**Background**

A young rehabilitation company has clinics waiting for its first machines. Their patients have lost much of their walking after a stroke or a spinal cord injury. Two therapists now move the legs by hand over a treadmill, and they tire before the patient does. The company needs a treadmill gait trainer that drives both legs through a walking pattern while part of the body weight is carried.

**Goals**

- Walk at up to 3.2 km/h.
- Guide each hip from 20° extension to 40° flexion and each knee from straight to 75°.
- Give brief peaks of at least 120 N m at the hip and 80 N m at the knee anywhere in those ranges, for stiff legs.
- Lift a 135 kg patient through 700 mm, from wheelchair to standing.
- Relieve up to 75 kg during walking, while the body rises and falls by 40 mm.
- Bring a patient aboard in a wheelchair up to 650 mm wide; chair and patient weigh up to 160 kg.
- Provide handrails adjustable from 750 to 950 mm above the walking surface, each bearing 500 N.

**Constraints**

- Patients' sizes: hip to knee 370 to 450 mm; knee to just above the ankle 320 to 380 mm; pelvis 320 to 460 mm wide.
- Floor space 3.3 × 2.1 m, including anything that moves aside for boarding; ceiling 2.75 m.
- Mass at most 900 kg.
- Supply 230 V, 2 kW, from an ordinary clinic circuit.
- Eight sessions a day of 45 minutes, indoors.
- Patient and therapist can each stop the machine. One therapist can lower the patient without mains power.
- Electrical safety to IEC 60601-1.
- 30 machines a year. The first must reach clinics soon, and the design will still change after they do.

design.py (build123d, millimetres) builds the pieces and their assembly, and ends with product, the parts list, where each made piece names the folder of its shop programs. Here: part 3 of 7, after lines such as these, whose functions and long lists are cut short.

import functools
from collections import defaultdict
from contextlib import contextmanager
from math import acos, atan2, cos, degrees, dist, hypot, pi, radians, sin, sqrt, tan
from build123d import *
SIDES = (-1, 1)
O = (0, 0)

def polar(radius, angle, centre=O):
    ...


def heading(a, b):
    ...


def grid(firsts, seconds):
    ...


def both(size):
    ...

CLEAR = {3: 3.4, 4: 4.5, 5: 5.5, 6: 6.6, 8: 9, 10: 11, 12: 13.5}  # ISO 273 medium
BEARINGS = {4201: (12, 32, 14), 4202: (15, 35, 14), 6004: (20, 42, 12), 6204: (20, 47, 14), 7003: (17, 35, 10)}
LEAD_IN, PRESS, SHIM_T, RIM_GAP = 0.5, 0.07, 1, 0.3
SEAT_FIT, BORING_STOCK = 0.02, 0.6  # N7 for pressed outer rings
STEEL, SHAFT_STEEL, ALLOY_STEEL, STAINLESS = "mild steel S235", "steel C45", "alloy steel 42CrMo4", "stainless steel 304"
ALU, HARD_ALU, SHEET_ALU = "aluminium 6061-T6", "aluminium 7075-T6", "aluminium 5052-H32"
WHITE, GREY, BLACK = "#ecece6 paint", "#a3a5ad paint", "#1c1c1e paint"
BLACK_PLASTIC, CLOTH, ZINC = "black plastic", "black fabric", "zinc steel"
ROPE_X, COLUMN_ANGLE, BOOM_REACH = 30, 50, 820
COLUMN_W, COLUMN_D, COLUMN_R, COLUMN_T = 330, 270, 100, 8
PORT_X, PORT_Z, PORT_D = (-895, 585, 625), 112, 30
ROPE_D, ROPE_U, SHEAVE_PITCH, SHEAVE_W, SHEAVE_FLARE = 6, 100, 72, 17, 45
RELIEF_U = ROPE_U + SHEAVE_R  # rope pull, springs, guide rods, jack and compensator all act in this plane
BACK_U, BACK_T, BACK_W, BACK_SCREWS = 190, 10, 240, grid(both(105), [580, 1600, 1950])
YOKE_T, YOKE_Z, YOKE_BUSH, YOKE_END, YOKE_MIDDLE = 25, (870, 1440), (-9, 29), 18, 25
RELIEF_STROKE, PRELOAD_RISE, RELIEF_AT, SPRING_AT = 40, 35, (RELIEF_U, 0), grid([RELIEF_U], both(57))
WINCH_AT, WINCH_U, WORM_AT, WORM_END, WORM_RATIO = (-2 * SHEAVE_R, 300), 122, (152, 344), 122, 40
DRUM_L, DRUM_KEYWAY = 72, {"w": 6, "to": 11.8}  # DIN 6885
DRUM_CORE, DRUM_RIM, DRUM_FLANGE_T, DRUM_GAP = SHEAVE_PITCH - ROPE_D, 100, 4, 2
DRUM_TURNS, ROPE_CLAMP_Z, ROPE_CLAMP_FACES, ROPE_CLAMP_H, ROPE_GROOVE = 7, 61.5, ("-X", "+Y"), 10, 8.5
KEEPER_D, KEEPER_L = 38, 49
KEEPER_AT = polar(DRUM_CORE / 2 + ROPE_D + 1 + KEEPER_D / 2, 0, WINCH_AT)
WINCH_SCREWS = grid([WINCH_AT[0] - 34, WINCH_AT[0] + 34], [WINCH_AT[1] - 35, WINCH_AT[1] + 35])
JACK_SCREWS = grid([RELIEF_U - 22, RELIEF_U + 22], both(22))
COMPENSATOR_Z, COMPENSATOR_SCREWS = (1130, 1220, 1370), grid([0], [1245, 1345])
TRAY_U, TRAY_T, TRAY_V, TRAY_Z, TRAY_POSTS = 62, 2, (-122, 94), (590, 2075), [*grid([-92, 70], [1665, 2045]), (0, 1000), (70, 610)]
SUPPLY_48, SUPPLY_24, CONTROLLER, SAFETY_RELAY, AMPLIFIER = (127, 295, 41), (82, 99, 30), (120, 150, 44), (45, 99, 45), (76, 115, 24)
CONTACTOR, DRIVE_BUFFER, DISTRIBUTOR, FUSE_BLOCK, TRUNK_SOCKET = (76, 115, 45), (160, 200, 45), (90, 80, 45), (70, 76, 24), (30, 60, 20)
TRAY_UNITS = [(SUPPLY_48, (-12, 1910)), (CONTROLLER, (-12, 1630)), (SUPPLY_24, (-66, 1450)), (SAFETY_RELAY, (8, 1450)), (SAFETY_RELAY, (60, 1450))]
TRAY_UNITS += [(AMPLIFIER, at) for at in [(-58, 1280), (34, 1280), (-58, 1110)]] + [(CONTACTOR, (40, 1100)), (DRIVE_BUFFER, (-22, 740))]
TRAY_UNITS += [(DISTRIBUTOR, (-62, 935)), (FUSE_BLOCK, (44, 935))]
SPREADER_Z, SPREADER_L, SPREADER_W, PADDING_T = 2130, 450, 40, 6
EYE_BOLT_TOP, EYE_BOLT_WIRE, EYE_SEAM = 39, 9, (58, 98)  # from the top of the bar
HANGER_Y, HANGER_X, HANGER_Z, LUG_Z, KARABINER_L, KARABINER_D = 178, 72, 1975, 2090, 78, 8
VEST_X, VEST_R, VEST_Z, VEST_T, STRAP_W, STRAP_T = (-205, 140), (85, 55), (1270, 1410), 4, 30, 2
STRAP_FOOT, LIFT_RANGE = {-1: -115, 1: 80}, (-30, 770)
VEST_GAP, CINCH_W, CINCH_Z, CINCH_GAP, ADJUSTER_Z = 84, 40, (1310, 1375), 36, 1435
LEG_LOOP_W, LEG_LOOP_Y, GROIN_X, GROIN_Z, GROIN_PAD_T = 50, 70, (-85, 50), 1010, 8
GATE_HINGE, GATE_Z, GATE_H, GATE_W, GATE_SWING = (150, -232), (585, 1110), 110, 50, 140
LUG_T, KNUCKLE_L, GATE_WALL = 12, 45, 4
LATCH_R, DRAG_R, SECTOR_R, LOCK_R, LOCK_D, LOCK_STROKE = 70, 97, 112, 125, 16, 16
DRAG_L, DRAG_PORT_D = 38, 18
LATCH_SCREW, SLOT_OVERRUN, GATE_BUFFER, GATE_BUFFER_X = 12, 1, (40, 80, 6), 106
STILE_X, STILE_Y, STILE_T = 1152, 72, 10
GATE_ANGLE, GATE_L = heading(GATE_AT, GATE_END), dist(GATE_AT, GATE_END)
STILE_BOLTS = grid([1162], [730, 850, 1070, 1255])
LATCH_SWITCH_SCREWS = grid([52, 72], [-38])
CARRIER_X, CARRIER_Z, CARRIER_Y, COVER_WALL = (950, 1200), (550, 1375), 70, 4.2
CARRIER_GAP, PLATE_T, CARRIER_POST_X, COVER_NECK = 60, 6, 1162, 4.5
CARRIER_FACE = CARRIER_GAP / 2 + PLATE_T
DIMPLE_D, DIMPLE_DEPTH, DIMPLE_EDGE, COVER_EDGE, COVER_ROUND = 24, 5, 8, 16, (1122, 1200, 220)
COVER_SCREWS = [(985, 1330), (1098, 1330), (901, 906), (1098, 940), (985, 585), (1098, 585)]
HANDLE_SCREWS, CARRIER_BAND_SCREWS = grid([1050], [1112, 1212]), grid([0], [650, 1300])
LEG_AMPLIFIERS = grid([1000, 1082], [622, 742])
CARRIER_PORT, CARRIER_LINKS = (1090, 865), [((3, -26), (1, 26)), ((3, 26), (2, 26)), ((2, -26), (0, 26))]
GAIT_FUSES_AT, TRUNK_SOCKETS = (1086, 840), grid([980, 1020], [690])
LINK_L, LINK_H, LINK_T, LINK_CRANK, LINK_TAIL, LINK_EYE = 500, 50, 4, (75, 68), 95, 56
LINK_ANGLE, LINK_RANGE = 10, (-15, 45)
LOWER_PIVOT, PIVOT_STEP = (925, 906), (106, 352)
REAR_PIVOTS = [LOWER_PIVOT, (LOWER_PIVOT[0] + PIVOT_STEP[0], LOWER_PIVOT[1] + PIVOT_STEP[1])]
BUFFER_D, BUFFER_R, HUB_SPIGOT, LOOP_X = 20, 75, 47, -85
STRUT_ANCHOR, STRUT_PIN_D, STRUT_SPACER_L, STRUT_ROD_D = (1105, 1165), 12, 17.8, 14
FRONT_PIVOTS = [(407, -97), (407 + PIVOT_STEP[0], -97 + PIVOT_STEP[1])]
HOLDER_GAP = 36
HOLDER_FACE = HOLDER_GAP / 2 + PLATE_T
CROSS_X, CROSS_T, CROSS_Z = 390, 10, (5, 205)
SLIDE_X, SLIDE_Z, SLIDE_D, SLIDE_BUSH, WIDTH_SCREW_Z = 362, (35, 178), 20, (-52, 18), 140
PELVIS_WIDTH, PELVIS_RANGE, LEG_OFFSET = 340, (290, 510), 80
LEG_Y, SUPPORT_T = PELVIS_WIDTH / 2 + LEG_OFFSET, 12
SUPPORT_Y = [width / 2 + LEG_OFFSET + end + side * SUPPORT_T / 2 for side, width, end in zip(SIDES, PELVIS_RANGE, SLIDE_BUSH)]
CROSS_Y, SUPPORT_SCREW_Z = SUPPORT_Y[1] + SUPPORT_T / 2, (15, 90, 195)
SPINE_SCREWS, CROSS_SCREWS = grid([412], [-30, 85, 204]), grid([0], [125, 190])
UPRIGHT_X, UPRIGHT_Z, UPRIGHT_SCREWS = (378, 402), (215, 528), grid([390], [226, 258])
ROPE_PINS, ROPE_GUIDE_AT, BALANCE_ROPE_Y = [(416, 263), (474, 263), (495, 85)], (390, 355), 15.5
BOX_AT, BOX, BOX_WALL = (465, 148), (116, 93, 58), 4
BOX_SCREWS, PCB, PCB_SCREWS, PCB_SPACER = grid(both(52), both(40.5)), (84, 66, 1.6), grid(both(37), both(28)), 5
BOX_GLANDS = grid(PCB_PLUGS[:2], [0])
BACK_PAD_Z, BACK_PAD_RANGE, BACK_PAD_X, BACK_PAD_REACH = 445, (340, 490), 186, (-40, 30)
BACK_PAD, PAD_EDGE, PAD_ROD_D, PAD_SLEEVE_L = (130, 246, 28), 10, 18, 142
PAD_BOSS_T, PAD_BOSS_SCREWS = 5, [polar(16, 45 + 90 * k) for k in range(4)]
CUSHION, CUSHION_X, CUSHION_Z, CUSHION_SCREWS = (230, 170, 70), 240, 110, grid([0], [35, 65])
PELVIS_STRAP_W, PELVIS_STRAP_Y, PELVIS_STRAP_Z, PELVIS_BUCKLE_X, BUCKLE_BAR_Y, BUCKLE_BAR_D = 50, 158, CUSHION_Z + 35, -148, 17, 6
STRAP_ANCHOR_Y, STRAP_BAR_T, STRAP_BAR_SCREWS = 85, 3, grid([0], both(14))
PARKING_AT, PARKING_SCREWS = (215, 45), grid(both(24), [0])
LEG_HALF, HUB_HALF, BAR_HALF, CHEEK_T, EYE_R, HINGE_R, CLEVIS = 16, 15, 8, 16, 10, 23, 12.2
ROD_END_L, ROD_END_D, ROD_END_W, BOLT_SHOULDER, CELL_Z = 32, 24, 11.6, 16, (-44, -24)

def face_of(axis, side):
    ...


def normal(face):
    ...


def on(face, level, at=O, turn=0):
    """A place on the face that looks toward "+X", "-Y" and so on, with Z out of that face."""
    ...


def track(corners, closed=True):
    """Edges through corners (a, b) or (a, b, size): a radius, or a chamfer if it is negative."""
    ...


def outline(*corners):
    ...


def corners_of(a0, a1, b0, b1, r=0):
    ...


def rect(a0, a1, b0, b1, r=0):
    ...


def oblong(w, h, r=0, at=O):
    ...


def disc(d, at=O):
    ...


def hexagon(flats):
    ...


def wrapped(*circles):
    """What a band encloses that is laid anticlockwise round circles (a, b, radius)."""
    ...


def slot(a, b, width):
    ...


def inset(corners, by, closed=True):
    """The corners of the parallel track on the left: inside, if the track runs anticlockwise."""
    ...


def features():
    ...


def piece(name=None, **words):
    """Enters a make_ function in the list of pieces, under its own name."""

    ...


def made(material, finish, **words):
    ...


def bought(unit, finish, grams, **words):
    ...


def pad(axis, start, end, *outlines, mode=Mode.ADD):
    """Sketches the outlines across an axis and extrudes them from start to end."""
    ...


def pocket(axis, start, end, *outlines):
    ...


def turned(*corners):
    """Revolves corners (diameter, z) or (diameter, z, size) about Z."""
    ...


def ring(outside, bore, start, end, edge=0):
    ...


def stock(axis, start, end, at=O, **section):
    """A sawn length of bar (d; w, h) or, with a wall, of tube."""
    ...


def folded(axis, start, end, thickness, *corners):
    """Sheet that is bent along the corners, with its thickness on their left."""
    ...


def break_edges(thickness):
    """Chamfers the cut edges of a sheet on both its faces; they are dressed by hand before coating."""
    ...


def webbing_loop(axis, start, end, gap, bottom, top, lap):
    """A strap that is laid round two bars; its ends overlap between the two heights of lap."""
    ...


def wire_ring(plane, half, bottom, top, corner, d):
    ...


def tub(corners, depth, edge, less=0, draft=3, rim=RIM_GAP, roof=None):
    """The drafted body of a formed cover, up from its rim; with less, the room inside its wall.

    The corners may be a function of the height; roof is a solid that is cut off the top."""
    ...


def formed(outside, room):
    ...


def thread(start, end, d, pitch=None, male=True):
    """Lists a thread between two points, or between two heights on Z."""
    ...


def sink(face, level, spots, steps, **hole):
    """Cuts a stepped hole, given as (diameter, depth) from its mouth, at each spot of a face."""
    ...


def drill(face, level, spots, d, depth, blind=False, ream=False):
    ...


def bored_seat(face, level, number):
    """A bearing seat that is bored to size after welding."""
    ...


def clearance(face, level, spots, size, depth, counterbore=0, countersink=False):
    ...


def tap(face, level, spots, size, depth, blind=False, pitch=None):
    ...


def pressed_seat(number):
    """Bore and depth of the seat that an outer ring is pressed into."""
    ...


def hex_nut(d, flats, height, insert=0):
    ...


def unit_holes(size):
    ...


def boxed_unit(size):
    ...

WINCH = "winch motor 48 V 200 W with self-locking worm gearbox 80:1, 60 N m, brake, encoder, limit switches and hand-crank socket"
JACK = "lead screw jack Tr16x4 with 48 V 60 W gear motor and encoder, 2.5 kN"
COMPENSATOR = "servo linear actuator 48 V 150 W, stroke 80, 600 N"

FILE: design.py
@bought(WINCH, "dark grey paint", 6200)
def make_winch_gear_motor():
    v, z = WINCH_AT
    with BuildPart() as p:
        pad("X", WINCH_U, BACK_U, oblong(96, 100, 10, WINCH_AT), oblong(64, 100, 8, (v + 50, z)))
        pad("Z", z + 50, z + 215, disc(63, ((WINCH_U + BACK_U) / 2, v + 48)))
        pad("Y", v - 48, v + 110, disc(34, WORM_AT))
        pocket("Y", v - 40, v + 110, disc(14.1, WORM_AT))
        pocket("Y", v - 20.1, v + 20.1, disc(20, WORM_AT))
        pocket("X", WINCH_U, WINCH_U + 40, disc(18.1, WINCH_AT))
        pocket("X", WINCH_U + 19.9, WINCH_U + 40.1, disc(71, WINCH_AT))
        tap("+X", BACK_U, WINCH_SCREWS, 8, 16)
        tap("-X", WINCH_U, [KEEPER_AT], 8, 16)
    return p.part


@bought(WINCH, "steel", 660)
def make_winch_shaft():
    end = DRUM_GAP + DRUM_L
    with BuildPart() as p:
        pad("Z", -40, end, disc(18))
        pad("Z", -40, -20, disc(70))
        pad("Z", 6, end - 2, rect(5, 11.5, -3, 3))
        tap("+Z", end, [O], 6, 16)
    return p.part


@bought(WINCH, "steel", 280)
def make_winch_worm():
    """The crank, pushed home in its socket, lifts the brake and breaks the motor's circuit."""
    with BuildPart() as p:
        pad("Z", WINCH_AT[0] - 40, WORM_END, disc(14))
        pad("Z", WINCH_AT[0] - 20, WINCH_AT[0] + 20, disc(17))
        pocket("Z", WORM_END - 12, WORM_END, hexagon(8.1))
    return p.part


@made(ALU, "aluminium")
def make_winch_drum():
    """Takes the rope in one layer: 3.6 dead turns remain before the clamps when the lift is right down."""
    near, far = DRUM_FLANGE_T, DRUM_L - DRUM_FLANGE_T
    barrel = [(DRUM_RIM, near), (DRUM_CORE, near), (DRUM_CORE, far), (DRUM_RIM, far)]
    with BuildPart() as p:
        turned((18, 0, -LEAD_IN), (DRUM_RIM, 0, -1), *barrel, (DRUM_RIM, DRUM_L, -1), (18, DRUM_L, -LEAD_IN))
        pocket("Z", 0, DRUM_L, rect(0, DRUM_KEYWAY["to"], *both(DRUM_KEYWAY["w"] / 2)))
        for face in ROPE_CLAMP_FACES:
            tap(face, DRUM_CORE / 2 * sum(normal(face)), [(0, ROPE_CLAMP_Z)], 6, 13, blind=True)
    return p.part


@made(HARD_ALU, "aluminium")
def make_rope_clamp():
    """Its heel stands on the drum, and its groove squeezes the rope by 1."""
    toe = -ROPE_GROOVE - ROPE_D / 2 - 1.5
    with BuildPart() as p:
        pad("X", *both(7), outline((3.5, 0), (6, 0), (6, ROPE_CLAMP_H), (toe, ROPE_CLAMP_H, 2), (toe, 2.5)))
        pocket("X", *both(7), slot((-ROPE_GROOVE, -ROPE_D), (-ROPE_GROOVE, ROPE_D / 2 - 1), ROPE_D))
        clearance("+Z", ROPE_CLAMP_H, [O], 6, ROPE_CLAMP_H)
    return p.part


@made(ALU, "aluminium")
def make_rope_keeper():
    """Stands 1 off the turns, so that a slack rope can neither climb nor leave the drum."""
    neck = DRUM_GAP + DRUM_FLANGE_T + 1
    with BuildPart() as p:
        turned(O, (16, 0, -LEAD_IN), (16, neck), (KEEPER_D, neck, -1), (KEEPER_D, KEEPER_L, -1), (0, KEEPER_L))
        clearance("+Z", KEEPER_L, [O], 8, KEEPER_L)
    return p.part


@bought("heat-shrink sleeve 19 x 40", "black rubber", 2, material="rubber")
def make_eye_sleeve():
    """Covers the stitching of the rope's sewn eye."""
    with BuildPart() as p:
        pad("Z", 0, EYE_SEAM[1] - EYE_SEAM[0], slot(O, (ROPE_D, 0), ROPE_D + 2) - slot(O, (ROPE_D, 0), ROPE_D))
    return p.part


@bought("large washer ISO 7094 M6", "steel", 5)
def make_drum_washer():
    with BuildPart() as p:
        ring(22, 6.6, 0, 2)
    return p.part


@bought(JACK, "dark grey paint", 2300)
def make_preload_jack():
    with BuildPart() as p:
        pad("Z", -70, 0, oblong(64, 64, 6, RELIEF_AT))
        pad("Y", 32, 92, disc(48, (RELIEF_U, -38)))
        pocket("Z", -40, 0, disc(16.1, RELIEF_AT))
        pocket("Z", -40.1, -24.9, disc(37, RELIEF_AT))
        tap("+Z", 0, JACK_SCREWS, 6, 14)
    return p.part


@bought(JACK, "steel", 560)
def make_preload_spindle():
    with BuildPart() as p:
        pad("Z", -40, 260, disc(16))
        pad("Z", -40, -25, disc(36))
        thread(5, 260, 16, 4)
    return p.part


@bought(JACK, "bronze", 90)
def make_preload_nut():
    with BuildPart() as p:
        turned((16, -14), (32, -14), (32, 0), (24, 0), (24, YOKE_T, -1), (16, YOKE_T))
        thread(-14, YOKE_T, 16, 4, male=False)
        thread(0, YOKE_T, 24, 1.5)
    return p.part


@bought(COMPENSATOR, "dark grey paint", 2400)
def make_compensator():
    foot, middle, top = COMPENSATOR_Z
    with BuildPart() as p:
        pad("Z", middle, top, rect(RELIEF_U - 22, BACK_U, *both(22), 5))
        pad("Z", foot, middle, disc(40, RELIEF_AT))
        pocket("Z", middle + 10, top, disc(14.1, RELIEF_AT))
        tap("+X", BACK_U, COMPENSATOR_SCREWS, 8, 16)
    return p.part


@bought(COMPENSATOR, "chrome", 180)
def make_compensator_rod():
    with BuildPart() as p:
        turned((0, -150), (14, -150), (14, 0), (10, 0), (10, 12, -0.6), (0, 12))
        thread(0, 12, 10)
    return p.part


@made(ALU, "aluminium")
def make_tray_post():
    length = BACK_U - TRAY_U - TRAY_T
    with BuildPart() as p:
        stock("Z", 0, length, d=14)
        tap("-Z", 0, [O], 6, 12, blind=True)
        tap("+Z", length, [O], 6, 12, blind=True)
    return p.part


@made("galvanised steel DX51D", ZINC)
def make_electronics_tray():
    v0, v1 = TRAY_V
    with BuildPart() as p:
        folded("Z", *TRAY_Z, TRAY_T, (TRAY_U - 12, v0), (TRAY_U + TRAY_T, v0, 4), (TRAY_U + TRAY_T, v1, 4), (TRAY_U - 12, v1))
        clearance("-X", TRAY_U, TRAY_POSTS, 6, TRAY_T)
        clearance("-X", TRAY_U, [(v, z + dz) for size, (v, z) in TRAY_UNITS for _, dz in unit_holes(size)], 4, TRAY_T)
    return p.part


@bought("medical power supply 230 V to 48 V 21 A", "aluminium", 1950)
def make_drive_supply():
    return boxed_unit(SUPPLY_48)


@bought("medical power supply 230 V to 24 V 6 A", "aluminium", 450)
def make_logic_supply():
    return boxed_unit(SUPPLY_24)


@bought("fanless real-time computer 24 V 25 W with CAN, analogue inputs and watchdog", "dark grey paint", 1100)
def make_controller():
    return boxed_unit(CONTROLLER)


@bought("two-channel safety relay 24 V, contacts 48 V 25 A", "#d8b520 plastic", 260)
def make_safety_relay():
    return boxed_unit(SAFETY_RELAY)


@bought("twin DC safety contactor 48 V 80 A with mirror contacts, coils 24 V", "dark grey plastic", 700)
def make_gait_contactor():
    return boxed_unit(CONTACTOR)


@bought("capacitor buffer 48 V 6 F 100 A with precharge, fuses and 200 W brake chopper", "aluminium", 1900)
def make_drive_buffer():
    return boxed_unit(DRIVE_BUFFER)


@bought("mains distribution block 230 V 16 A with earth bar and two-pole fuses of 10, 6.3 and 2 A", "light grey plastic", 320)
def make_mains_distributor():
    return boxed_unit(DISTRIBUTOR)


@bought("fuse block 58 V with 40 A bus bars and blade fuses of 15, 10 and 5 A", BLACK_PLASTIC, 110)
def make_lift_fuse_block():
    return boxed_unit(FUSE_BLOCK)


@bought("fuse block 58 V with 100 A bus bars and four blade fuses of 20 A", BLACK_PLASTIC, 140)
def make_gait_fuse_block():
    return boxed_unit(FUSE_BLOCK)


@bought("keyed hybrid socket with plug and terminals, 4 x 20 A and 16 signals", "light grey plastic", 60)
def make_trunk_socket():
    return boxed_unit(TRUNK_SOCKET)


@bought("servo amplifier 12 to 70 V, 10 A, 30 A peak, with CAN, two analogue inputs and brake output", BLACK_PLASTIC, 260)
def make_servo_amplifier():
    return boxed_unit(AMPLIFIER)


# ---------------------------------------------------------------- Spreader bar and harness


@made(STEEL, BLACK)
def make_spreader_bar():
    with BuildPart() as p:
        stock("Y", *both(SPREADER_L / 2), w=SPREADER_W, h=SPREADER_W, wall=4, r=8)
        clearance("+Z", SPREADER_W / 2, [O], 10, SPREADER_W)
    return p.part


@made("foam", CLOTH)
def make_spreader_padding():
    half = SPREADER_W / 2 + PADDING_T
    with BuildPart() as p:
        folded("Y", *both(SPREADER_L / 2), PADDING_T, (half, -half), (half, half, 8 + PADDING_T), (-half, half, 8 + PADDING_T), (-half, -half))
        pocket("Z", 0, half, disc(22))
    return p.part


@bought("rubber tube plug 40 x 40", "black rubber", 20, material="rubber")
def make_spreader_plug():
    with BuildPart() as p:
        pad("Z", -14, 0, oblong(SPREADER_W - 7.2, SPREADER_W - 7.2, 4.4))
        pad("Z", 0, 4, oblong(SPREADER_W, SPREADER_W, 8))
    return p.part


@bought("eye bolt M10x55, 230 kg", ZINC, 90)
def make_eye_bolt():
    with BuildPart() as p:
        turned((0, -55), (10, -55, -0.6), (10, 0), (21, 0), (18, 9), (0, 9))
        add(Solid.make_torus(15, EYE_BOLT_WIRE / 2, Plane.YZ.shift_origin((0, 0, EYE_BOLT_TOP - 15))))
        thread(-20, -55, 10)
    return p.part


@made(STEEL, BLACK)
def make_spreader_lug():
    top, half = SPREADER_Z - SPREADER_W / 2 - LUG_Z, KARABINER_D / 2
    with BuildPart() as p:
        pad("Y", -half, half, outline((-28, -8, 5), (28, -8, 5), (28, 12, 5), (18, top), (-18, top), (-28, 12, 5)))
        pocket("Y", -half, half, rect(-21, 21, 0, 10, 1))
    return p.part


def trim_to(shape):
    pad("Y", *both(20), shape, mode=Mode.INTERSECT)


@made("fabric", CLOTH)
def make_hanger_strap():
    """Its ends overlap by two and a half widths, and are box-stitched through both plies."""
    outer, inner, bottom = HANGER_X + STRAP_W / 2, HANGER_X - STRAP_W / 2, HANGER_Z - 20
    half = [(inner, HANGER_Z + 12), (inner, bottom), (outer, bottom), (outer, HANGER_Z + 18), (19, LUG_Z - 10), (19, LUG_Z + 20)]
    with BuildPart() as p:
        webbing_loop("X", -100, 100, KARABINER_D, HANGER_Z, LUG_Z, (HANGER_Z + 5, LUG_Z - 35))
        trim_to(outline((0, LUG_Z - 32, 2), *half, *((-x, z) for x, z in half[::-1])))
    return p.part


@made("fabric", CLOTH)
def make_hanger_tie():
    """Keeps the two legs of the hanger from spreading."""
    with BuildPart() as p:
        pad("Y", KARABINER_D / 2 - STRAP_T, KARABINER_D / 2, rect(*both(HANGER_X - 4), HANGER_Z + 16, HANGER_Z + 36, 1))
    return p.part


@bought("screw-gate webbing karabiner 22 kN", "chrome", 95, material="steel")
def make_karabiner():
    half = STRAP_W / 2 + 10
    with BuildPart() as p:
        wire_ring(Plane.XZ, half, -KARABINER_L, 0, 10, KARABINER_D)
        pad("Z", -50, -28, disc(13, (half, 0)))
    return p.part


def strap_line(side):
    return (STRAP_FOOT[side], VEST_Z[0] + 10), (side * HANGER_X, HANGER_Z - KARABINER_L - 15)


def harness_strap(side):
    """Doubled over its karabiner; its outer end is sewn to the cinches, and the adjuster holds the inner."""
    r, top, bottom = KARABINER_D / 2 + STRAP_T, HANGER_Z - KARABINER_L, VEST_Z[0] + 20
    middle = [*strap_line(side), (side * HANGER_X, top + 15)]
    with BuildPart() as p:
        folded("X", -150, 150, STRAP_T, (r, bottom), (r, top + r, r), (-r, top + r, r), (-r, bottom))
        trim_to(outline(*((x + STRAP_W / 2, z) for x, z in middle), *((x - STRAP_W / 2, z) for x, z in middle[::-1])))
    return p.part


@made("fabric", CLOTH)
def make_front_harness_strap():
    return harness_strap(-1)


@made("fabric", CLOTH)
def make_rear_harness_strap():
    return harness_strap(1)


def girdle(x0, x1, half, front_r, rear_r, gap):
    """The corners of a band that is open at the front, at x0."""
    return [(x0, -gap / 2), (x0, -half, front_r), (x1, -half, rear_r), (x1, half, rear_r), (x0, half, front_r), (x0, gap / 2)]


def waist(gap):
    return girdle(*VEST_X, HANGER_Y + KARABINER_D / 2, *VEST_R, gap)


@made("fabric", CLOTH)
def make_harness_belt():
    """Drawn at its widest; on a slimmer patient its ends overlap."""
    with BuildPart() as p:
        folded("Z", *VEST_Z, VEST_T, *inset(waist(VEST_GAP), STRAP_T, closed=False))
    return p.part


@made("fabric", CLOTH)
def make_cinch_strap():
    with BuildPart() as p:
        folded("Z", *both(CINCH_W / 2), STRAP_T, *waist(CINCH_GAP))
    return p.part


def buckle_frame(width, thickness, length):
    """A frame with two windows, round webbing that runs along Z."""
    with BuildPart() as p:
        pad("Y", *both(thickness / 2 + 3), oblong(width + 10, length, 4))
        pocket("Y", *both(thickness / 2 + 3), *(oblong(width, length / 2 - 12, 2, (0, z)) for z in both(length / 4 - 1)))
        pocket("Z", *both(length / 2), oblong(width, thickness))
    return p.part


@bought("adjustable safety buckle clip 40, 9 kN", "black aluminium", 60, material="aluminium")
def make_cinch_buckle():
    return buckle_frame(CINCH_W, STRAP_T, VEST_GAP - 8)


@bought("adjustable safety buckle clip 50, 9 kN", "black aluminium", 70, material="aluminium")
def make_leg_buckle():
    return buckle_frame(LEG_LOOP_W, STRAP_T, 44)

@bought("friction adjuster buckle clip 30, 9 kN", "blackened steel", 45, material="steel")
def make_strap_adjuster():
    """Drawn let right out; it shortens the strap by up to 250, for a tall patient or a lean."""
    return buckle_frame(STRAP_W, KARABINER_D + 2 * STRAP_T, 36)


def groin_line():
    front, rear = VEST_X[0] + STRAP_T + VEST_T, VEST_X[1] - STRAP_T - VEST_T
    top = CINCH_Z[1] + CINCH_W / 2
    return [(front, top), (front, VEST_Z[0] - 70, 60), *((x, GROIN_Z, 80) for x in GROIN_X), (rear, GROIN_Z + 130, 120), (rear, top)]


@made("fabric", CLOTH)
def make_leg_loop():
    """Passes under the groin, and carries the patient's weight into the belt."""
    with BuildPart() as p:
        folded("Y", *both(LEG_LOOP_W / 2), STRAP_T, *groin_line())
    return p.part


@made("foam", CLOTH)
def make_groin_pad():
    _, ahead, front, rear, behind, _ = inset(groin_line(), STRAP_T, closed=False)
    ends = polar(90, heading(front, ahead), front), polar(90, heading(rear, behind), rear)
    with BuildPart() as p:
        folded("Y", *both(LEG_LOOP_W / 2 + 8), GROIN_PAD_T, ends[0], front, rear, ends[1])
    return p.part


# ---------------------------------------------------------------- Gate, carrier and parallelogram


def lug_outline():
    wall = -COLUMN_W / 2 - GATE_HINGE[1]
    return outline((-45, wall), (-28, -28, 27), (28, -28, 27), (28, wall))


@made(STEEL, WHITE)
def make_gate_lug():
    with BuildPart() as p:
        pad("Z", 0, LUG_T, lug_outline())
        drill("+Z", LUG_T, [O], 20, LUG_T, ream=True)
    return p.part


@made(STEEL, WHITE)
def make_latch_sector():
    """Its slot stops the shut gate, its plunger locks it, a pad drags on it, and the lever clamps it anywhere."""
    shut = GATE_ANGLE - COLUMN_ANGLE
    with BuildPart() as p:
        with BuildSketch():
            with BuildLine():
                rim = CenterArc(O, SECTOR_R, shut - 45, GATE_SWING + 59)
                Polyline(rim @ 1, O, rim @ 0)
            make_face()
            add(lug_outline())
            add(slot(polar(DRAG_R, shut), polar(LOCK_R, shut), 50))
            SlotArc(Edge.make_circle(LATCH_R, start_angle=shut, end_angle=shut + GATE_SWING + SLOT_OVERRUN), LATCH_SCREW + 0.4, mode=Mode.SUBTRACT)
        extrude(amount=LUG_T)
        drill("+Z", LUG_T, [O], 20, LUG_T, ream=True)
        tap("+Z", LUG_T, [polar(LOCK_R, shut)], 24, LUG_T, pitch=1.5)
        tap("+Z", LUG_T, [polar(y, shut + 90, polar(x, shut)) for x, y in LATCH_SWITCH_SCREWS], 4, LUG_T)
    return p.part


GATE_PLUNGER = "sprung index plunger M24x1.5, hardened and ground pin 16, stroke 16"


@bought(GATE_PLUNGER, "blackened steel", 90)
def make_gate_plunger_body():
    with BuildPart() as p:
        ring(24, LOCK_D, -LUG_T, 0)
        pad("Z", 0, 24, hexagon(27) - disc(LOCK_D))
        thread(0, -LUG_T, 24, 1.5)
    return p.part


@bought(GATE_PLUNGER, BLACK_PLASTIC, 110, material="steel")
def make_gate_plunger_pin():
    tip, d = -LUG_T - LOCK_STROKE, LOCK_D - 0.06
    with BuildPart() as p:
        turned((0, tip), (d, tip, -1.5), (d, 24), (22, 24), (22, 32), (33, 36), (33, 46, 4), (0, 46))
    return p.part


@made(STEEL, WHITE)
def make_latch_block():
    """Welded into the upper beam."""
    with BuildPart() as p:
        pad("Z", 0, LUG_T, rect(KNUCKLE_L + 3, LOCK_R + 20, *both(17), 2))
        drill("-Z", 0, [(LOCK_R, 0)], LOCK_D, LUG_T, ream=True)
        tap("-Z", 0, [(LATCH_R, 0)], LATCH_SCREW, LUG_T)
        tap("-Z", 0, [(DRAG_R, 0)], 16, LUG_T, pitch=1.5)
    return p.part


@bought("spring thrust screw M16x1.5 with friction pad and locking patch, 800 N", "blackened steel", 45)
def make_gate_drag():
    """Brakes the gate with 30 N m, more than the second rope pulls it shut with."""
    with BuildPart() as p:
        turned(O, (14, 0, -1.5), (14, 4), (16, 4), (16, DRAG_L, -1), (0, DRAG_L))
        pocket("Z", DRAG_L - 8, DRAG_L, hexagon(8))
        thread(4, DRAG_L, 16, 1.5)
    return p.part


@bought("push-in rubber blanking plug for an 18 hole", "#ecece6 plastic", 2, material="rubber")
def make_blanking_plug():
    """Through its hole the drag is set and renewed, with the gate hung."""
    with BuildPart() as p:
        turned((0, -7), (DRAG_PORT_D + 0.4, -7, -1), (DRAG_PORT_D + 0.4, 0), (DRAG_PORT_D + 5, 0), (DRAG_PORT_D + 5, 2, 1.5), (0, 2))
    return p.part


@bought("self-adhesive rubber buffer pad 40 x 80 x 6, 60 Shore", "black rubber", 23, material="rubber")
def make_gate_buffer():
    """One on each beam meets the column, and stops the open gate before the lever reaches the end of its slot."""
    with BuildPart() as p:
        pad("Z", 0, GATE_BUFFER[2], oblong(*GATE_BUFFER[:2], 4))
    return p.part


@made("brass C260", "brass")
def make_latch_washer():
    with BuildPart() as p:
        pad("Z", 0, SHIM_T, disc(28))
        pocket("Z", 0, SHIM_T, disc(LATCH_SCREW + 0.4))
    return p.part


@bought("inductive safety switch 24 V, block 16 x 32", "#d8b520 plastic", 25)
def make_latch_switch():
    with BuildPart() as p:
        pad("Z", 0, 12, rect(46, 78, -44, -28.5, 2))
        clearance("+Z", 12, LATCH_SWITCH_SCREWS, 4, 12)
    return p.part


@made(STEEL, WHITE)
def make_gate_knuckle():
    seat, width = pressed_seat(6004)
    with BuildPart() as p:
        pad("Z", 0, GATE_H, wrapped((0, 0, 30), (KNUCKLE_L - 1, -GATE_W / 2, 1), (KNUCKLE_L - 1, GATE_W / 2, 1)))
        pocket("Z", 0, width, disc(seat - BORING_STOCK))
        pocket("Z", GATE_H - width, GATE_H, disc(seat - BORING_STOCK))
        pocket("Z", 0, width + 1, disc(34))
        pocket("Z", GATE_H - width - 1, GATE_H, disc(34))
        drill("+Z", GATE_H - width - 1, [O], 25, GATE_H - 2 * width - 2)
        bored_seat("-Z", 0, 6004)
        bored_seat("+Z", GATE_H, 6004)
    return p.part


@made(STEEL, WHITE)
def make_gate_beam():
    mitre = tan(radians(90 + GATE_ANGLE))
    with BuildPart() as p:
        stock("X", KNUCKLE_L, GATE_L + GATE_W, (0, GATE_H / 2), w=GATE_W, h=GATE_H, wall=GATE_WALL, r=8)
        pocket("Z", 0, GATE_H, outline(*((GATE_L + mitre * y, y) for y in both(GATE_W)), (GATE_L + 99, GATE_W), (GATE_L + 99, -GATE_W)))
        drill("-Z", 0, [(LATCH_R, 0)], LATCH_SCREW + 4, GATE_WALL)
        drill("-Z", 0, grid([DRAG_R, LOCK_R], [0]), DRAG_PORT_D, GATE_WALL)
        drill("+Z", GATE_H, [(DRAG_R, 0)], DRAG_PORT_D, GATE_WALL)
    return p.part


@made(STEEL, WHITE)
def make_gate_stile():
    with BuildPart() as p:
        pad("Y", STILE_Y, STILE_Y + STILE_T, rect(STILE_X - 42, STILE_X + 42, 570, 1280, 12))
        break_edges(STILE_T)
        clearance("+Y", STILE_Y + STILE_T, STILE_BOLTS, 10, STILE_T)
    return p.part


@made(STEEL, WHITE)
def make_stile_boss():
    with BuildPart() as p:
        stock("Z", 0, STILE_Y - CARRIER_FACE, d=24, wall=6.5)
    return p.part


def pivot_pin(grip):
    with BuildPart() as p:
        nose = [(0, -grip - 21), (16, -grip - 21, -1.5), (16, -grip - 3), (13, -grip - 3), (13, 0.5 - grip)]
        turned(*nose, (19.98, 0.5 - grip, -0.3), (19.98, 0), (28, 0), (28, 5, -1), (0, 5))
        thread(-grip - 21, -grip - 3, 16)
        drill("+Z", 5, grid(both(8), [0]), 4, 3, blind=True)  # for a pin spanner
    return p.part


@made(SHAFT_STEEL, ZINC)
def make_gate_pin():
    return pivot_pin(GATE_H + 2 * (SHIM_T + LUG_T))


@made(SHAFT_STEEL, ZINC)
def make_rear_pivot_pin():
    return pivot_pin(2 * CARRIER_FACE)


@made(SHAFT_STEEL, ZINC)
def make_front_pivot_pin():
    return pivot_pin(LINK_H + 2 * LINK_T)


def pivot_spacer(hub):
    """Stands between the inner rings, so that the nut's force doesn't pass through the balls."""
    with BuildPart() as p:
        stock("Z", *both(hub / 2 - BEARINGS[6004][2]), d=24, wall=1.8)
    return p.part


@made(STEEL, "blackened steel")
def make_gate_spacer():
    return pivot_spacer(GATE_H)


@made(STEEL, "blackened steel")
def make_link_spacer():
    return pivot_spacer(LINK_H + 2 * LINK_T)


@made(STEEL, "blackened steel")
def make_holder_spacer():
    return pivot_spacer(2 * HOLDER_FACE)


def pivot_hub(length, spigot, welded=False):
    """Carries two bearings between the two plates that its spigots stand in."""
    seat, width = pressed_seat(6004)
    seat, floor = seat - BORING_STOCK * welded, length / 2 - width
    end = [(52, length / 2 - spigot), (HUB_SPIGOT, length / 2 - spigot), (HUB_SPIGOT, length / 2, -0.3), (seat, length / 2, -0.7)]
    end += [(seat, floor), (35, floor), (35, floor - 1), (26, floor - 1)]
    with BuildPart() as p:
        turned(*end, *((d, -z, *edge) for d, z, *edge in end[::-1]))
        for side in SIDES * welded:
            bored_seat(face_of("Z", side), side * length / 2, 6004)
    return p.part


@made(STEEL, WHITE)
def make_link_hub():
    return pivot_hub(LINK_H + 2 * LINK_T, LINK_T, welded=True)


@made(ALU, "aluminium")
def make_holder_hub():
    return pivot_hub(2 * HOLDER_FACE, PLATE_T)


def carrier_outline():
    (x0, x1), (z0, z1), (x, z) = CARRIER_X, CARRIER_Z, LOWER_PIVOT
    return [*corners_of(x0, x1, z0, z1, 24), (x0, z + 68, 12), (x - 95, z + 12, 50), (x0, z - 100, 12)]


def link_buffers():
    """Where the tail of the lower link meets its stops, lowered and raised."""
    reach = LINK_H / 2 + BUFFER_D / 2
    return [polar(-side * reach, 90 - angle, polar(BUFFER_R, -angle, LOWER_PIVOT)) for side, angle in zip(SIDES, LINK_RANGE)]


def carrier_units():
    """Maker, size and place of each electrical unit between the carrier's plates."""
    wall = CARRIER_GAP / 2
    units = [(make_servo_amplifier, AMPLIFIER, on("+Y", -wall, at, 180)) for at in LEG_AMPLIFIERS]
    units += [(make_gait_fuse_block, FUSE_BLOCK, on("+Y", -wall, GAIT_FUSES_AT, -90))]
    return units + [(make_trunk_socket, TRUNK_SOCKET, on("-Y", wall, at)) for at in TRUNK_SOCKETS]


@made(STEEL, WHITE)
def make_carrier_plate():
    with BuildPart() as p:
        pad("Y", *both(PLATE_T / 2), outline(*inset(carrier_outline(), 3)))
        pocket("Y", *both(PLATE_T / 2), rect(985, 1070, 1000, 1190, 20), disc(PORT_D, CARRIER_PORT))
        break_edges(PLATE_T)
        drill("+Y", PLATE_T / 2, REAR_PIVOTS, 20, PLATE_T, ream=True)
        drill("+Y", PLATE_T / 2, [STRUT_ANCHOR], STRUT_PIN_D, PLATE_T, ream=True)
        tap("+Y", PLATE_T / 2, COVER_SCREWS, 6, PLATE_T)
        clearance("+Y", PLATE_T / 2, STILE_BOLTS, 10, PLATE_T)
        clearance("+Y", PLATE_T / 2, link_buffers(), 6, PLATE_T)
        screws = [(place * Pos(at)).position for _, size, place in carrier_units() for at in unit_holes(size)]
        clearance("+Y", PLATE_T / 2, [(at.X, at.Z) for at in screws], 4, PLATE_T)
    return p.part


@made(STEEL, WHITE)
def make_carrier_post():
    with BuildPart() as p:
        stock("Z", CARRIER_Z[0] + 20, CARRIER_Z[1] - 20, (CARRIER_POST_X, 0), w=70, h=CARRIER_GAP, wall=10, r=15)
        tap("+Y", CARRIER_GAP / 2, STILE_BOLTS, 10, 10)
        tap("+X", CARRIER_POST_X + 35, CARRIER_BAND_SCREWS, 5, 10)
    return p.part


@made(SHEET_ALU, WHITE)
def make_carrier_band():
    (x0, x1), (z0, z1) = CARRIER_X, CARRIER_Z
    with BuildPart() as p:
        folded("Y", *both(CARRIER_FACE), 3, (x0 + 24, z0), (x1, z0, 24), (x1, z1, 24), (x1 - 60, z1))
        break_edges(3)
        clearance("+X", x1, CARRIER_BAND_SCREWS, 5, 3)
    return p.part


def cover_body(side, less):
    """Its screws lie in dimples, and the left one is rounded off at the rear, below its head."""
    depth, (x, z, radius), rear = CARRIER_Y - CARRIER_FACE, COVER_ROUND, CARRIER_X[1]
    if side < 0:
        section = rect(x, rear + 10, 0, depth + 10) - disc(2 * (radius - less), (x, depth - radius))
        body = tub(carrier_outline(), depth, COVER_EDGE, less, roof=Solid.extrude((Plane.XZ * section).face(), (0, 2 * CARRIER_Z[1], 0)))
        body += tub(corners_of(x - 60, rear - 0.3, z, CARRIER_Z[1] - 0.3, 24), depth - 0.3, COVER_EDGE, less)
    else:
        body = tub(carrier_outline(), depth, COVER_EDGE, less)
    mouth = DIMPLE_D / 2 + less * tan(pi / 8)
    dimple = Solid.make_cone(mouth - DIMPLE_DEPTH, mouth + DIMPLE_DEPTH, 2 * DIMPLE_DEPTH)
    body = (body - [Pos(*at, depth - DIMPLE_DEPTH - less) * dimple for at in COVER_SCREWS]).solid()
    return body.fillet(DIMPLE_EDGE - less, [line for rim in body.faces().sort_by(Axis.Z)[-1].inner_wires() for line in rim.edges()])


def carrier_cover(side):
    shapes = [Plane.XZ.offset(CARRIER_FACE) * cover_body(side, less) for less in (0, COVER_WALL)]
    formed(*(shape.mirror(Plane.XZ) if side > 0 else shape for shape in shapes))
    drill(face_of("Y", side), side * (CARRIER_Y - DIMPLE_DEPTH), COVER_SCREWS, 9, COVER_WALL)


@made("ABS", "#ecece6 plastic")
def make_left_carrier_cover():
    with BuildPart() as p:
        carrier_cover(-1)
        clearance("-Y", -CARRIER_Y, HANDLE_SCREWS, 6, COVER_WALL)
    return p.part


@made("ABS", "#ecece6 plastic")
def make_right_carrier_cover():
    with BuildPart() as p:
        carrier_cover(1)
        drill("+Y", CARRIER_Y, [*STILE_BOLTS, CARRIER_PORT], 25, COVER_WALL)
    return p.part


@made(ALU, "aluminium")
def make_cover_spacer():
    """Its neck passes the cover and takes the screw's force."""
    length = CARRIER_Y - DIMPLE_DEPTH - COVER_WALL - CARRIER_FACE
    with BuildPart() as p:
        turned((0, -COVER_NECK), (8.8, -COVER_NECK), (8.8, 0), (15, 0), (15, length, -LEAD_IN), (0, length))
        drill("+Z", length, [O], 6.4, length + COVER_NECK)
    return p.part


@bought("bow handle 100, polyamide, M6", BLACK_PLASTIC, 45)
def make_carrier_handle():
    leg = [(42, 0), (42, 28, 6)]
    with BuildPart() as p:
        pad("X", *both(10), outline((-60, 0), *((-y, *rest) for y, *rest in leg), *leg[::-1], (60, 0), (58, 40, 14), (-58, 40, 14)))
        tap("-Z", 0, grid([0], both(50)), 6, 15)
    return p.part


@made(SHAFT_STEEL, ZINC)
def make_link_buffer():
    with BuildPart() as p:
        stock("Y", *both(CARRIER_GAP / 2), d=12)
        for side in SIDES:
            tap(face_of("Y", side), side * CARRIER_GAP / 2, [O], 6, 12, blind=True)
    return p.part


@bought("rubber tube 12 x 20, 80 Shore, 59 long", "black rubber", 14, material="rubber")
def make_buffer_sleeve():
    with BuildPart() as p:
        stock("Y", *both(CARRIER_GAP / 2 - 0.5), d=BUFFER_D, wall=4)
    return p.part


STRUT = "self-locking gas spring actuator 28/14 with release head, stroke 100, 1650 N extended, 2300 N closed"


@bought(STRUT, BLACK, 420)
def make_strut_tube():
    """Bears the orthosis on the tail of the lower link, and locks it at any height."""
    eye = CARRIER_GAP / 2 - STRUT_SPACER_L - 0.2
    with BuildPart() as p:
        turned((0, 9), (14, 9), (14, 15), (28, 15, 2), (28, 200, 2), (STRUT_ROD_D + 0.1, 200), (STRUT_ROD_D + 0.1, 30), (0, 30))
        pad("Y", -eye, eye, disc(24))
        pocket("Y", -eye, eye, disc(STRUT_PIN_D + 0.1))
    return p.part


@bought(STRUT, "chrome", 300)
def make_strut_rod():
    eye = LINK_H / 2 - STRUT_SPACER_L - 0.2
    with BuildPart() as p:
        turned((0, -215), (STRUT_ROD_D, -215), (STRUT_ROD_D, -42), (10, -42), (10, -38), (0, -38))
        pad("Y", -eye, eye, disc(24), rect(*both(10), -40, 0, 2))
        pocket("Y", -eye, eye, disc(STRUT_PIN_D + 0.1))
    return p.part


@made("hardened shaft steel", "chrome")
def make_strut_pin():
    """Captive between the plates of the carrier."""
    with BuildPart() as p:
        stock("Z", 0, LINK_H + 2 * LINK_T, d=STRUT_PIN_D)
    return p.part


@piece(bought="ISO2338 12x70")
def make_strut_dowel():
    with BuildPart() as p:
        turned((0, 0), (STRUT_PIN_D, 0, -1.2), (STRUT_PIN_D, 70, -1.2), (0, 70))
    return p.part


@made(ALU, "aluminium")
def make_strut_spacer():
    with BuildPart() as p:
        stock("Z", 0, STRUT_SPACER_L, d=16, wall=1.8)
    return p.part


@bought("latching release lever with Bowden cable, for a locking gas spring", BLACK_PLASTIC, 45)
def make_strut_lever():
    with BuildPart() as p:
        pad("Y", 0, 14, oblong(24, 32, 5))
        pad("Y", 3, 11, slot((-6, 12), (-12, 34), 9), slot((-12, 34), (-4, 42), 9))
        clearance("+Y", 14, [O], 5, 14)
    return p.part


@made(STEEL, WHITE)
def make_link_tube():
    with BuildPart() as p:
        stock("X", LINK_CRANK[0] - LINK_L, -LINK_CRANK[0], w=LINK_H, h=LINK_H, wall=2, r=4)
        for side in SIDES:
            tap(face_of("Y", side), side * LINK_H / 2, [(LOOP_X, 0)], 5, 2)
    return p.part


def link_side(*line):
    pad("Y", *both(LINK_T / 2), *(slot(a, b, LINK_H) for a, b in zip(line, line[1:])), disc(LINK_EYE + 6))
    pocket("Y", *both(LINK_T / 2), disc(HUB_SPIGOT + 0.2))
    break_edges(LINK_T)
    drill("+Y", LINK_T / 2, [(-LINK_L, 0)], 20, LINK_T, ream=True)


@made(STEEL, WHITE)
def make_upper_link_side():
    along, rise = LINK_CRANK
    with BuildPart() as p:
        link_side(O, (-along, rise), (along - LINK_L, rise), (-LINK_L, 0))
        clearance("+Y", LINK_T / 2, [crank_tie()], 6, LINK_T)
    return p.part


def crank_tie():
    return 0.75 * LINK_CRANK[0] - LINK_L, 0.75 * LINK_CRANK[1]


@made(STEEL, ZINC)
def make_crank_tie():
    with BuildPart() as p:
        stock("Y", *both(LINK_H / 2), d=14)
        for side in SIDES:
            tap(face_of("Y", side), side * LINK_H / 2, [O], 6, 10, blind=True)
    return p.part


@made(STEEL, WHITE)
def make_lower_link_side():
    with BuildPart() as p:
        link_side((LINK_TAIL, 0), (-LINK_L, 0))
        drill("+Y", LINK_T / 2, [(LINK_TAIL, 0)], STRUT_PIN_D, LINK_T, ream=True)
        tap("+Y", LINK_T / 2, [(LOOP_X, 0)], 5, LINK_T)
    return p.part


@made("fabric", CLOTH)
def make_pull_loop():
    with BuildPart() as p:
        pad("Z", 0, STRAP_T, outline((18, 22, 3), (-18, 22, 3), (-44, -165, 150), (0, -275, 16), (44, -165, 150)))
        pocket("Z", 0, STRAP_T, outline((0, -55, 2), (-24, -165, 100), (2, -258, 12), (35, -165, 100)), disc(CLEAR[5]))
    return p.part


# ---------------------------------------------------------------- Pelvis frame


def from_box(spots):
    return [(BOX_AT[0] + x, BOX_AT[1] + z) for x, z in spots]


@made(ALU, "aluminium")
def make_holder_plate():
    (x0, z0), (x1, z1), front = *FRONT_PIVOTS, CROSS_X + CROSS_T
    corners = [(front, z0), (x0 + 25, z0), (524, 18, 20), (524, z1), (x1, 273), (UPRIGHT_X[0], 273, 3), (UPRIGHT_X[0], UPRIGHT_Z[0], 3), (front, UPRIGHT_Z[0], 3)]
    with BuildPart() as p:
        pad("Y", *both(PLATE_T / 2), outline(*corners), *(disc(LINK_EYE + 4, at) for at in FRONT_PIVOTS))
        pocket("Y", *both(PLATE_T / 2), *(disc(HUB_SPIGOT + 0.2, at) for at in FRONT_PIVOTS))
        break_edges(PLATE_T)
        clearance("+Y", PLATE_T / 2, SPINE_SCREWS + UPRIGHT_SCREWS + ROPE_PINS, 6, PLATE_T)
        tap("+Y", PLATE_T / 2, from_box(BOX_SCREWS), 4, PLATE_T)
        tap("+Y", PLATE_T / 2, from_box(PCB_SCREWS), 3, PLATE_T)
    return p.part


@made(ALU, "aluminium")
def make_holder_spine():
    with BuildPart() as p:
        stock("Z", -50, UPRIGHT_Z[0] - 2, (SPINE_SCREWS[0][0], 0), w=24, h=HOLDER_GAP)
        tap("+Y", HOLDER_GAP / 2, SPINE_SCREWS, 6, HOLDER_GAP)
        tap("-X", CROSS_X + CROSS_T, CROSS_SCREWS, 8, 24)
        clearance("-X", CROSS_X + CROSS_T, CUSHION_SCREWS, 8, 24)
    return p.part


@made(STAINLESS, "stainless steel")
def make_rope_pin():
    with BuildPart() as p:
        stock("Y", *both(HOLDER_GAP / 2), d=12)
        for side in SIDES:
            tap(face_of("Y", side), side * HOLDER_GAP / 2, [O], 6, 12, blind=True)
    return p.part


@made(ALU, "aluminium")
def make_cross_plate():
    with BuildPart() as p:
        pad("X", CROSS_X, CROSS_X + CROSS_T, rect(*both(CROSS_Y), *CROSS_Z, 3))
        break_edges(CROSS_T)
        clearance("-X", CROSS_X, CROSS_SCREWS + CUSHION_SCREWS, 8, CROSS_T)
        clearance("-X", CROSS_X, grid([*both(SUPPORT_Y[0]), *both(SUPPORT_Y[1])], SUPPORT_SCREW_Z), 5, CROSS_T)
        tap("+X", CROSS_X + CROSS_T, [(side * PARKING_AT[0] + y, PARKING_AT[1] + z) for side in SIDES for y, z in PARKING_SCREWS], 5, CROSS_T)
    return p.part


@made(ALU, "aluminium")
def make_slide_support():
    face, (z0, z1) = SUPPORT_T / 2, CROSS_Z
    with BuildPart() as p:
        pad("Y", -face, face, outline((338, z0, 12), (CROSS_X, z0), (CROSS_X, z1), (338, z1, 12)))
        drill("+Y", face, grid([SLIDE_X], SLIDE_Z), SLIDE_D, SUPPORT_T, ream=True)
        drill("+Y", face, [(SLIDE_X, WIDTH_SCREW_Z)], 8, SUPPORT_T, ream=True)
        tap("+X", CROSS_X, grid([0], SUPPORT_SCREW_Z), 5, 12, blind=True)
        tap("-X", 338, grid([0], SLIDE_Z), 5, 15)
        tap("+Z", z1, [(SLIDE_X + 6, 0)], 4, 8, blind=True)
    return p.part


@made(ALU, "aluminium")
def make_width_scale():
    """A tick for each 20 of pelvis width."""
    middle, half = sum(SUPPORT_Y) / 2, (SUPPORT_Y[1] - SUPPORT_Y[0]) / 2
    ticks = [width / 2 + LEG_OFFSET - middle for width in range(PELVIS_RANGE[0], PELVIS_RANGE[1] + 1, 20)]
    with BuildPart() as p:
        pad("Z", 0, 3, rect(-10, 30, *both(half + SUPPORT_T / 2), 2))
        clearance("+Z", 3, grid([0], both(half)), 4, 3)
        features()["ticks"] = [((-9, y), (1, y)) for y in ticks]
        pocket("Z", 2.7, 3, *(rect(-9, 1, y - 0.09, y + 0.09) for y in ticks))
    return p.part


@made("hardened shaft steel", "chrome")
def make_slide_shaft():
    with BuildPart() as p:
        stock("Z", SUPPORT_Y[0] - SUPPORT_T / 2, CROSS_Y, d=SLIDE_D)
    return p.part


@made("phosphor bronze", "bronze")
def make_slide_bush():
    with BuildPart() as p:
        ring(25 + PRESS, SLIDE_D + 0.1, *SLIDE_BUSH, LEAD_IN)
    return p.part


WIDTH_SCREW = "lead screw Tr12x3 with machined ends and bronze nut"


@bought(WIDTH_SCREW, "steel", 170)
def make_width_screw():
    start, end = SUPPORT_Y[0] + SUPPORT_T / 2 + 0.1, SUPPORT_Y[1] - SUPPORT_T / 2 - 0.1
    with BuildPart() as p:
        turned((0, start - 12), (7.95, start - 12), (7.95, start), (12, start), (12, end), (7.95, end), (7.95, end + 34), (0, end + 34))
    return p.part


@bought(WIDTH_SCREW, "bronze", 45)
def make_width_nut():
    with BuildPart() as p:
        turned((12.1, -20), (18, -20, -1), (18, 0), (24, 0), (24, 6), (12.1, 6))
        thread(0, -20, 18, 1.5)
    return p.part


@bought("two-spoke handwheel 90, polyamide, bore 8, with handle", BLACK_PLASTIC, 85)
def make_handwheel():
    with BuildPart() as p:
        add(Solid.make_torus(39, 6.5, Plane.XY.offset(18)))
        pad("Z", 0, 20, disc(22))
        pad("Z", 14, 21, oblong(76, 17))
        add(Pos(38, 0, 20) * Solid.make_cone(5, 8, 34))
        pocket("Z", 0, 21, disc(8))
        tap("+Y", 11, [(0, 7)], 5, 8)
    return p.part


@made(ALU, "aluminium")
def make_back_upright():
    x0, x1 = UPRIGHT_X
    with BuildPart() as p:
        pad("X", x0, x1, rect(*both(HOLDER_GAP / 2), *UPRIGHT_Z, 2))
        pocket("X", x0, x1, slot((0, BACK_PAD_RANGE[0] - 12), (0, BACK_PAD_RANGE[1] + 12), 14.2))
        tap("+Y", HOLDER_GAP / 2, UPRIGHT_SCREWS, 6, HOLDER_GAP)
        tap("+Y", HOLDER_GAP / 2, [ROPE_GUIDE_AT], 4, 11)
    return p.part


@bought("rope guide 22 with screw tab, polyamide", "light grey plastic", 5)
def make_rope_guide():
    at = ROPE_PINS[0][0] + 6.5 - ROPE_GUIDE_AT[0], 0
    with BuildPart() as p:
        pad("Z", 0, 2, slot(O, at, 12), disc(22, at))
        pad("Z", -5.2, 0, disc(8, at))
        pad("Z", -6.2, -5.2, disc(22, at))
        clearance("+Z", 2, [O], 4, 2)
    return p.part


@made(ALU, "aluminium")
def make_back_pad_sleeve():
    """Its tongue runs in the slot of the upright."""
    with BuildPart() as p:
        turned((0, -8), (44, -8), (44, 18, -1), (30, 18), (30, PAD_SLEEVE_L, -1), (0, PAD_SLEEVE_L))
        pocket("Z", -8, 0, disc(50) - slot((0, -12), (0, 12), 14))
        drill("+Z", PAD_SLEEVE_L, [O], PAD_ROD_D + 0.2, 120, blind=True)
        tap("-Z", -8, [O], 8, 18, blind=True)
        tap("+X", 15, [(0, PAD_SLEEVE_L - 30)], 6, 7)
    return p.part


def pad_rod_ends():
    """From the plate of the pad: the lever's place on the rod, and the rod's end."""
    lever = UPRIGHT_X[0] - PAD_SLEEVE_L + 30 - BACK_PAD_X
    return lever, lever - BACK_PAD_REACH[0] + 15


@made(STAINLESS, "stainless steel")
def make_back_pad_rod():
    lever, end = pad_rod_ends()
    with BuildPart() as p:
        stock("X", 0, end, d=PAD_ROD_D)
        pocket("Y", PAD_ROD_D / 2 - 2.5, PAD_ROD_D, slot(*((lever - shift, 0) for shift in BACK_PAD_REACH), 6.2))
    return p.part


@made(STAINLESS, BLACK)
def make_back_pad_plate():
    with BuildPart() as p:
        pad("X", -3, 0, oblong(BACK_PAD[0] - 6, BACK_PAD[1] - 6, 14))
        tap("+X", 0, PAD_BOSS_SCREWS, 4, 3)
    return p.part


@made(STAINLESS, "stainless steel")
def make_back_pad_boss():
    with BuildPart() as p:
        pad("X", 0, PAD_BOSS_T, disc(42))
        pocket("X", 0, PAD_BOSS_T, disc(PAD_ROD_D + 0.2))
        clearance("+X", PAD_BOSS_T, PAD_BOSS_SCREWS, 4, PAD_BOSS_T)
    return p.part


def upholstery(size):
    with BuildPart() as p:
        pad("Z", 0, size[2], oblong(*size[:2], 18))
        fillet(p.edges().group_by(Axis.Z)[-1], PAD_EDGE)
    return p.part


@made("foam", "black rubber")
def make_back_pad():
    return upholstery(BACK_PAD)


@made("foam", "black rubber")
def make_pelvis_cushion():
    return upholstery(CUSHION)


def strap_screws(side):
    return [(side * STRAP_ANCHOR_Y, z) for _, z in STRAP_BAR_SCREWS]


@made("fabric", CLOTH)
def make_pelvis_strap():
    """One of a pair: from behind the cushion plate, round the hip and a bar of the buckle, and back as the end to pull on."""
    back, edge, half, r = CUSHION_X + STRAP_T, CUSHION[0] / 2 + STRAP_T, PELVIS_STRAP_Y, BUCKLE_BAR_D / 2
    round_hip = [(back, STRAP_ANCHOR_Y - 25), (back, edge, 5), (160, edge, 20), (100, half, 80), (PELVIS_BUCKLE_X + r, half, 120)]
    round_bar = [(PELVIS_BUCKLE_X + x, BUCKLE_BAR_Y - r, r) for x in (r, -r)]
    tail = [(PELVIS_BUCKLE_X - r, half + 2 * r, 120 + 2 * r), (15, half + 2 * r)]
    with BuildPart() as p:
        folded("Z", *both(PELVIS_STRAP_W / 2), STRAP_T, *round_hip, *round_bar, *tail)
        pocket("X", CUSHION_X, back, *(disc(CLEAR[5], at) for at in strap_screws(1)))
    return p.part


@made(STAINLESS, "stainless steel")
def make_strap_bar():
    """Clamps a pelvis strap to the back of the cushion plate."""
    with BuildPart() as p:
        pad("Z", 0, STRAP_BAR_T, oblong(20, PELVIS_STRAP_W, 3))
        clearance("+Z", STRAP_BAR_T, STRAP_BAR_SCREWS, 5, STRAP_BAR_T)
    return p.part


@bought("quick-release safety buckle clip 50, adjustable at both ends, 9 kN", "black aluminium", 90, material="aluminium")
def make_pelvis_buckle():
    half = PELVIS_STRAP_W / 2
    with BuildPart() as p:
        pad("X", *both(6), oblong(2 * BUCKLE_BAR_Y + 20, PELVIS_STRAP_W + 12, 4))
        pocket("X", *both(6), *(rect(side * (BUCKLE_BAR_Y - 6), side * 40, -half, half) for side in SIDES))
        pad("Z", -half, half, *(disc(BUCKLE_BAR_D, (0, y)) for y in both(BUCKLE_BAR_Y)))
    return p.part


@bought("locking strap retractor with coated hook, strap 15 x 400, 300 N", BLACK_PLASTIC, 110)
def make_parking_strap():
    """Hooked under the ankle cuff's rod, it keeps a leg folded without power, so that the gate clears the rail."""
    hook = Plane.YZ * Wire(track([(-34, 12), (-66, 12, 9), (-66, 31, 9), (-48, 31)], closed=False))
    with BuildPart() as p:
        pad("Z", 0, 3, oblong(62, 30, 6))
        pad("X", *both(15), outline((-24, 0), (24, 0), (24, 44, 20), (-24, 44, 20)))
        pad("Y", -36, -24, oblong(19, 8, 2, (0, 12)))
        sweep(Plane(hook @ 0, z_dir=hook % 0) * disc(5), hook)
        clearance("+Z", 3, PARKING_SCREWS, 5, 3)
    return p.part


@made(ALU, BLACK)
def make_cushion_plate():
    with BuildPart() as p:
        pad("X", -5, 0, oblong(CUSHION[0] - 6, CUSHION[1] - 6, 15))
        clearance("-X", -5, grid([0], both(30)), 5, 5, countersink=True)
        tap("+X", 0, [(y, PELVIS_STRAP_Z - CUSHION_Z + z) for side in SIDES for y, z in strap_screws(side)], 5, 5)
    return p.part


@made(ALU, "aluminium")
def make_cushion_arm():
    """Carries the cushion; its foot hangs under the frame, with the knob that the orthosis is guided by."""
    top, front = CUSHION_Z + 45, CROSS_X - 14
    corners = [(CUSHION_X, top), (CUSHION_X, top - 90), (290, -20, 30), (290, -145, 4), (350, -145, 4), (350, -30, 12), (CROSS_X, -5), (CROSS_X, 105, 3)]
    with BuildPart() as p:
        pad("Y", *both(10), outline(*corners, (front, 105, 3), (front, 20, 12), (310, 20, 12), (CUSHION_X + 22, top, 5)))
        tap("-X", CUSHION_X, grid([0], [CUSHION_Z - 30, CUSHION_Z + 30]), 5, 13, blind=True)
        tap("+X", CROSS_X, CUSHION_SCREWS, 8, 14)
        tap("-Z", -145, [(310, 0)], 8, 14, blind=True)
    return p.part


@bought("ball knob 40 with M8 stud", BLACK_PLASTIC, 55)
def make_ball_knob():
    with BuildPart() as p:
        turned((0, -12), (8, -12, -0.6), (8, 0), (10, 0), (10, 25), (0, 25))
        with Locations((0, 0, 40)):
            Sphere(20)
        thread(0, -12, 8)
    return p.part


@made("PA12", BLACK_PLASTIC)
def make_junction_box():
    w, h, deep = BOX
    with BuildPart() as p:
        pad("Y", *both(deep / 2), oblong(w, h, 6))
        pocket("Y", *both(deep / 2), oblong(w - 2 * BOX_WALL, h - 2 * BOX_WALL, 2))
        pad("Y", *both(deep / 2), *(disc(10, at) for at in BOX_SCREWS))
        clearance("+Y", deep / 2, BOX_SCREWS, 4, deep)
        drill("+X", w / 2, [O], 20.5, BOX_WALL)
        drill("-Z", -h / 2, BOX_GLANDS, 16.5, BOX_WALL)
    return p.part


@made(SHEET_ALU, "aluminium")
def make_junction_box_lid():
    with BuildPart() as p:
        pad("Z", 0, 2, oblong(BOX[0] - 3, BOX[1] - 3, 4.5))
        clearance("+Z", 2, BOX_SCREWS, 4, 2)
    return p.part


@made("FR4", "green plastic")
def make_sensor_board():
    """Amplifies the two force cells of a leg and feeds its two potentiometers."""
    with BuildPart() as p:
        pad("Z", 0, PCB[2], oblong(*PCB[:2]))
        drill("+Z", PCB[2], PCB_SCREWS, 3.2, PCB[2])
    return p.part


@bought("nylon spacer 6 x 3.2 x 5", "white plastic", 0.2)
def make_board_spacer():
    with BuildPart() as p:
        ring(6, 3.2, 0, PCB_SPACER)
    return p.part


def round_connector(size, pitch, length):
    with BuildPart() as p:
        shell = [(size + 4, 0), (size + 4, 0.1 * length), (size, 0.1 * length), (size, 0.2 * length), (size + 5, 0.2 * length), (size + 5, 0.5 * length)]
        turned((0, -8), (size, -8), (size, 0), *shell, (size + 2, 0.5 * length), (size + 1, length, -2), (0, length))
        thread(0, -8, size, pitch)
    return p.part


@bought("keyed hybrid connector M23, socket and plug, 4 x 20 A and 16 signals", "nickel", 130)
def make_trunk_connector():
    return round_connector(20, 1.5, 58)


@bought("keyed hybrid connector, socket and plug, M16x1.5, 2 x 20 A and 11 signals", "nickel", 45)
def make_drive_connector():
    return round_connector(16, 1.5, 22)


@bought("panel nut M20x1.5", "nickel", 6)
def make_trunk_connector_nut():
    thread(0, 3.5, 20, 1.5, male=False)
    return hex_nut(20, 24, 3.5)


@bought("panel nut M16x1.5", "nickel", 4)
def make_drive_connector_nut():
    thread(0, 3.5, 16, 1.5, male=False)
    return hex_nut(16, 19, 3.5)


# ---------------------------------------------------------------- Legs


def hinge_hub():
    """Bosses that bear on the inner rings."""
    pad("Y", *both(LEG_HALF), disc(20))


def clevis_holes(at, half):
    """For a sunk shoulder screw: its shoulder fits one side, its thread the other."""
    wall = half - CLEVIS / 2
    sunk = wall + CLEVIS - BOLT_SHOULDER
    steps = [(14, 0), (14, sunk), (8, sunk), (8, wall), (0, wall)]
    sink("-Y", -half, [at], steps, d=8, depth=wall, blind=False, ream=True, counterbore=(14, sunk))
    tap("+Y", half, [at], 6, wall)
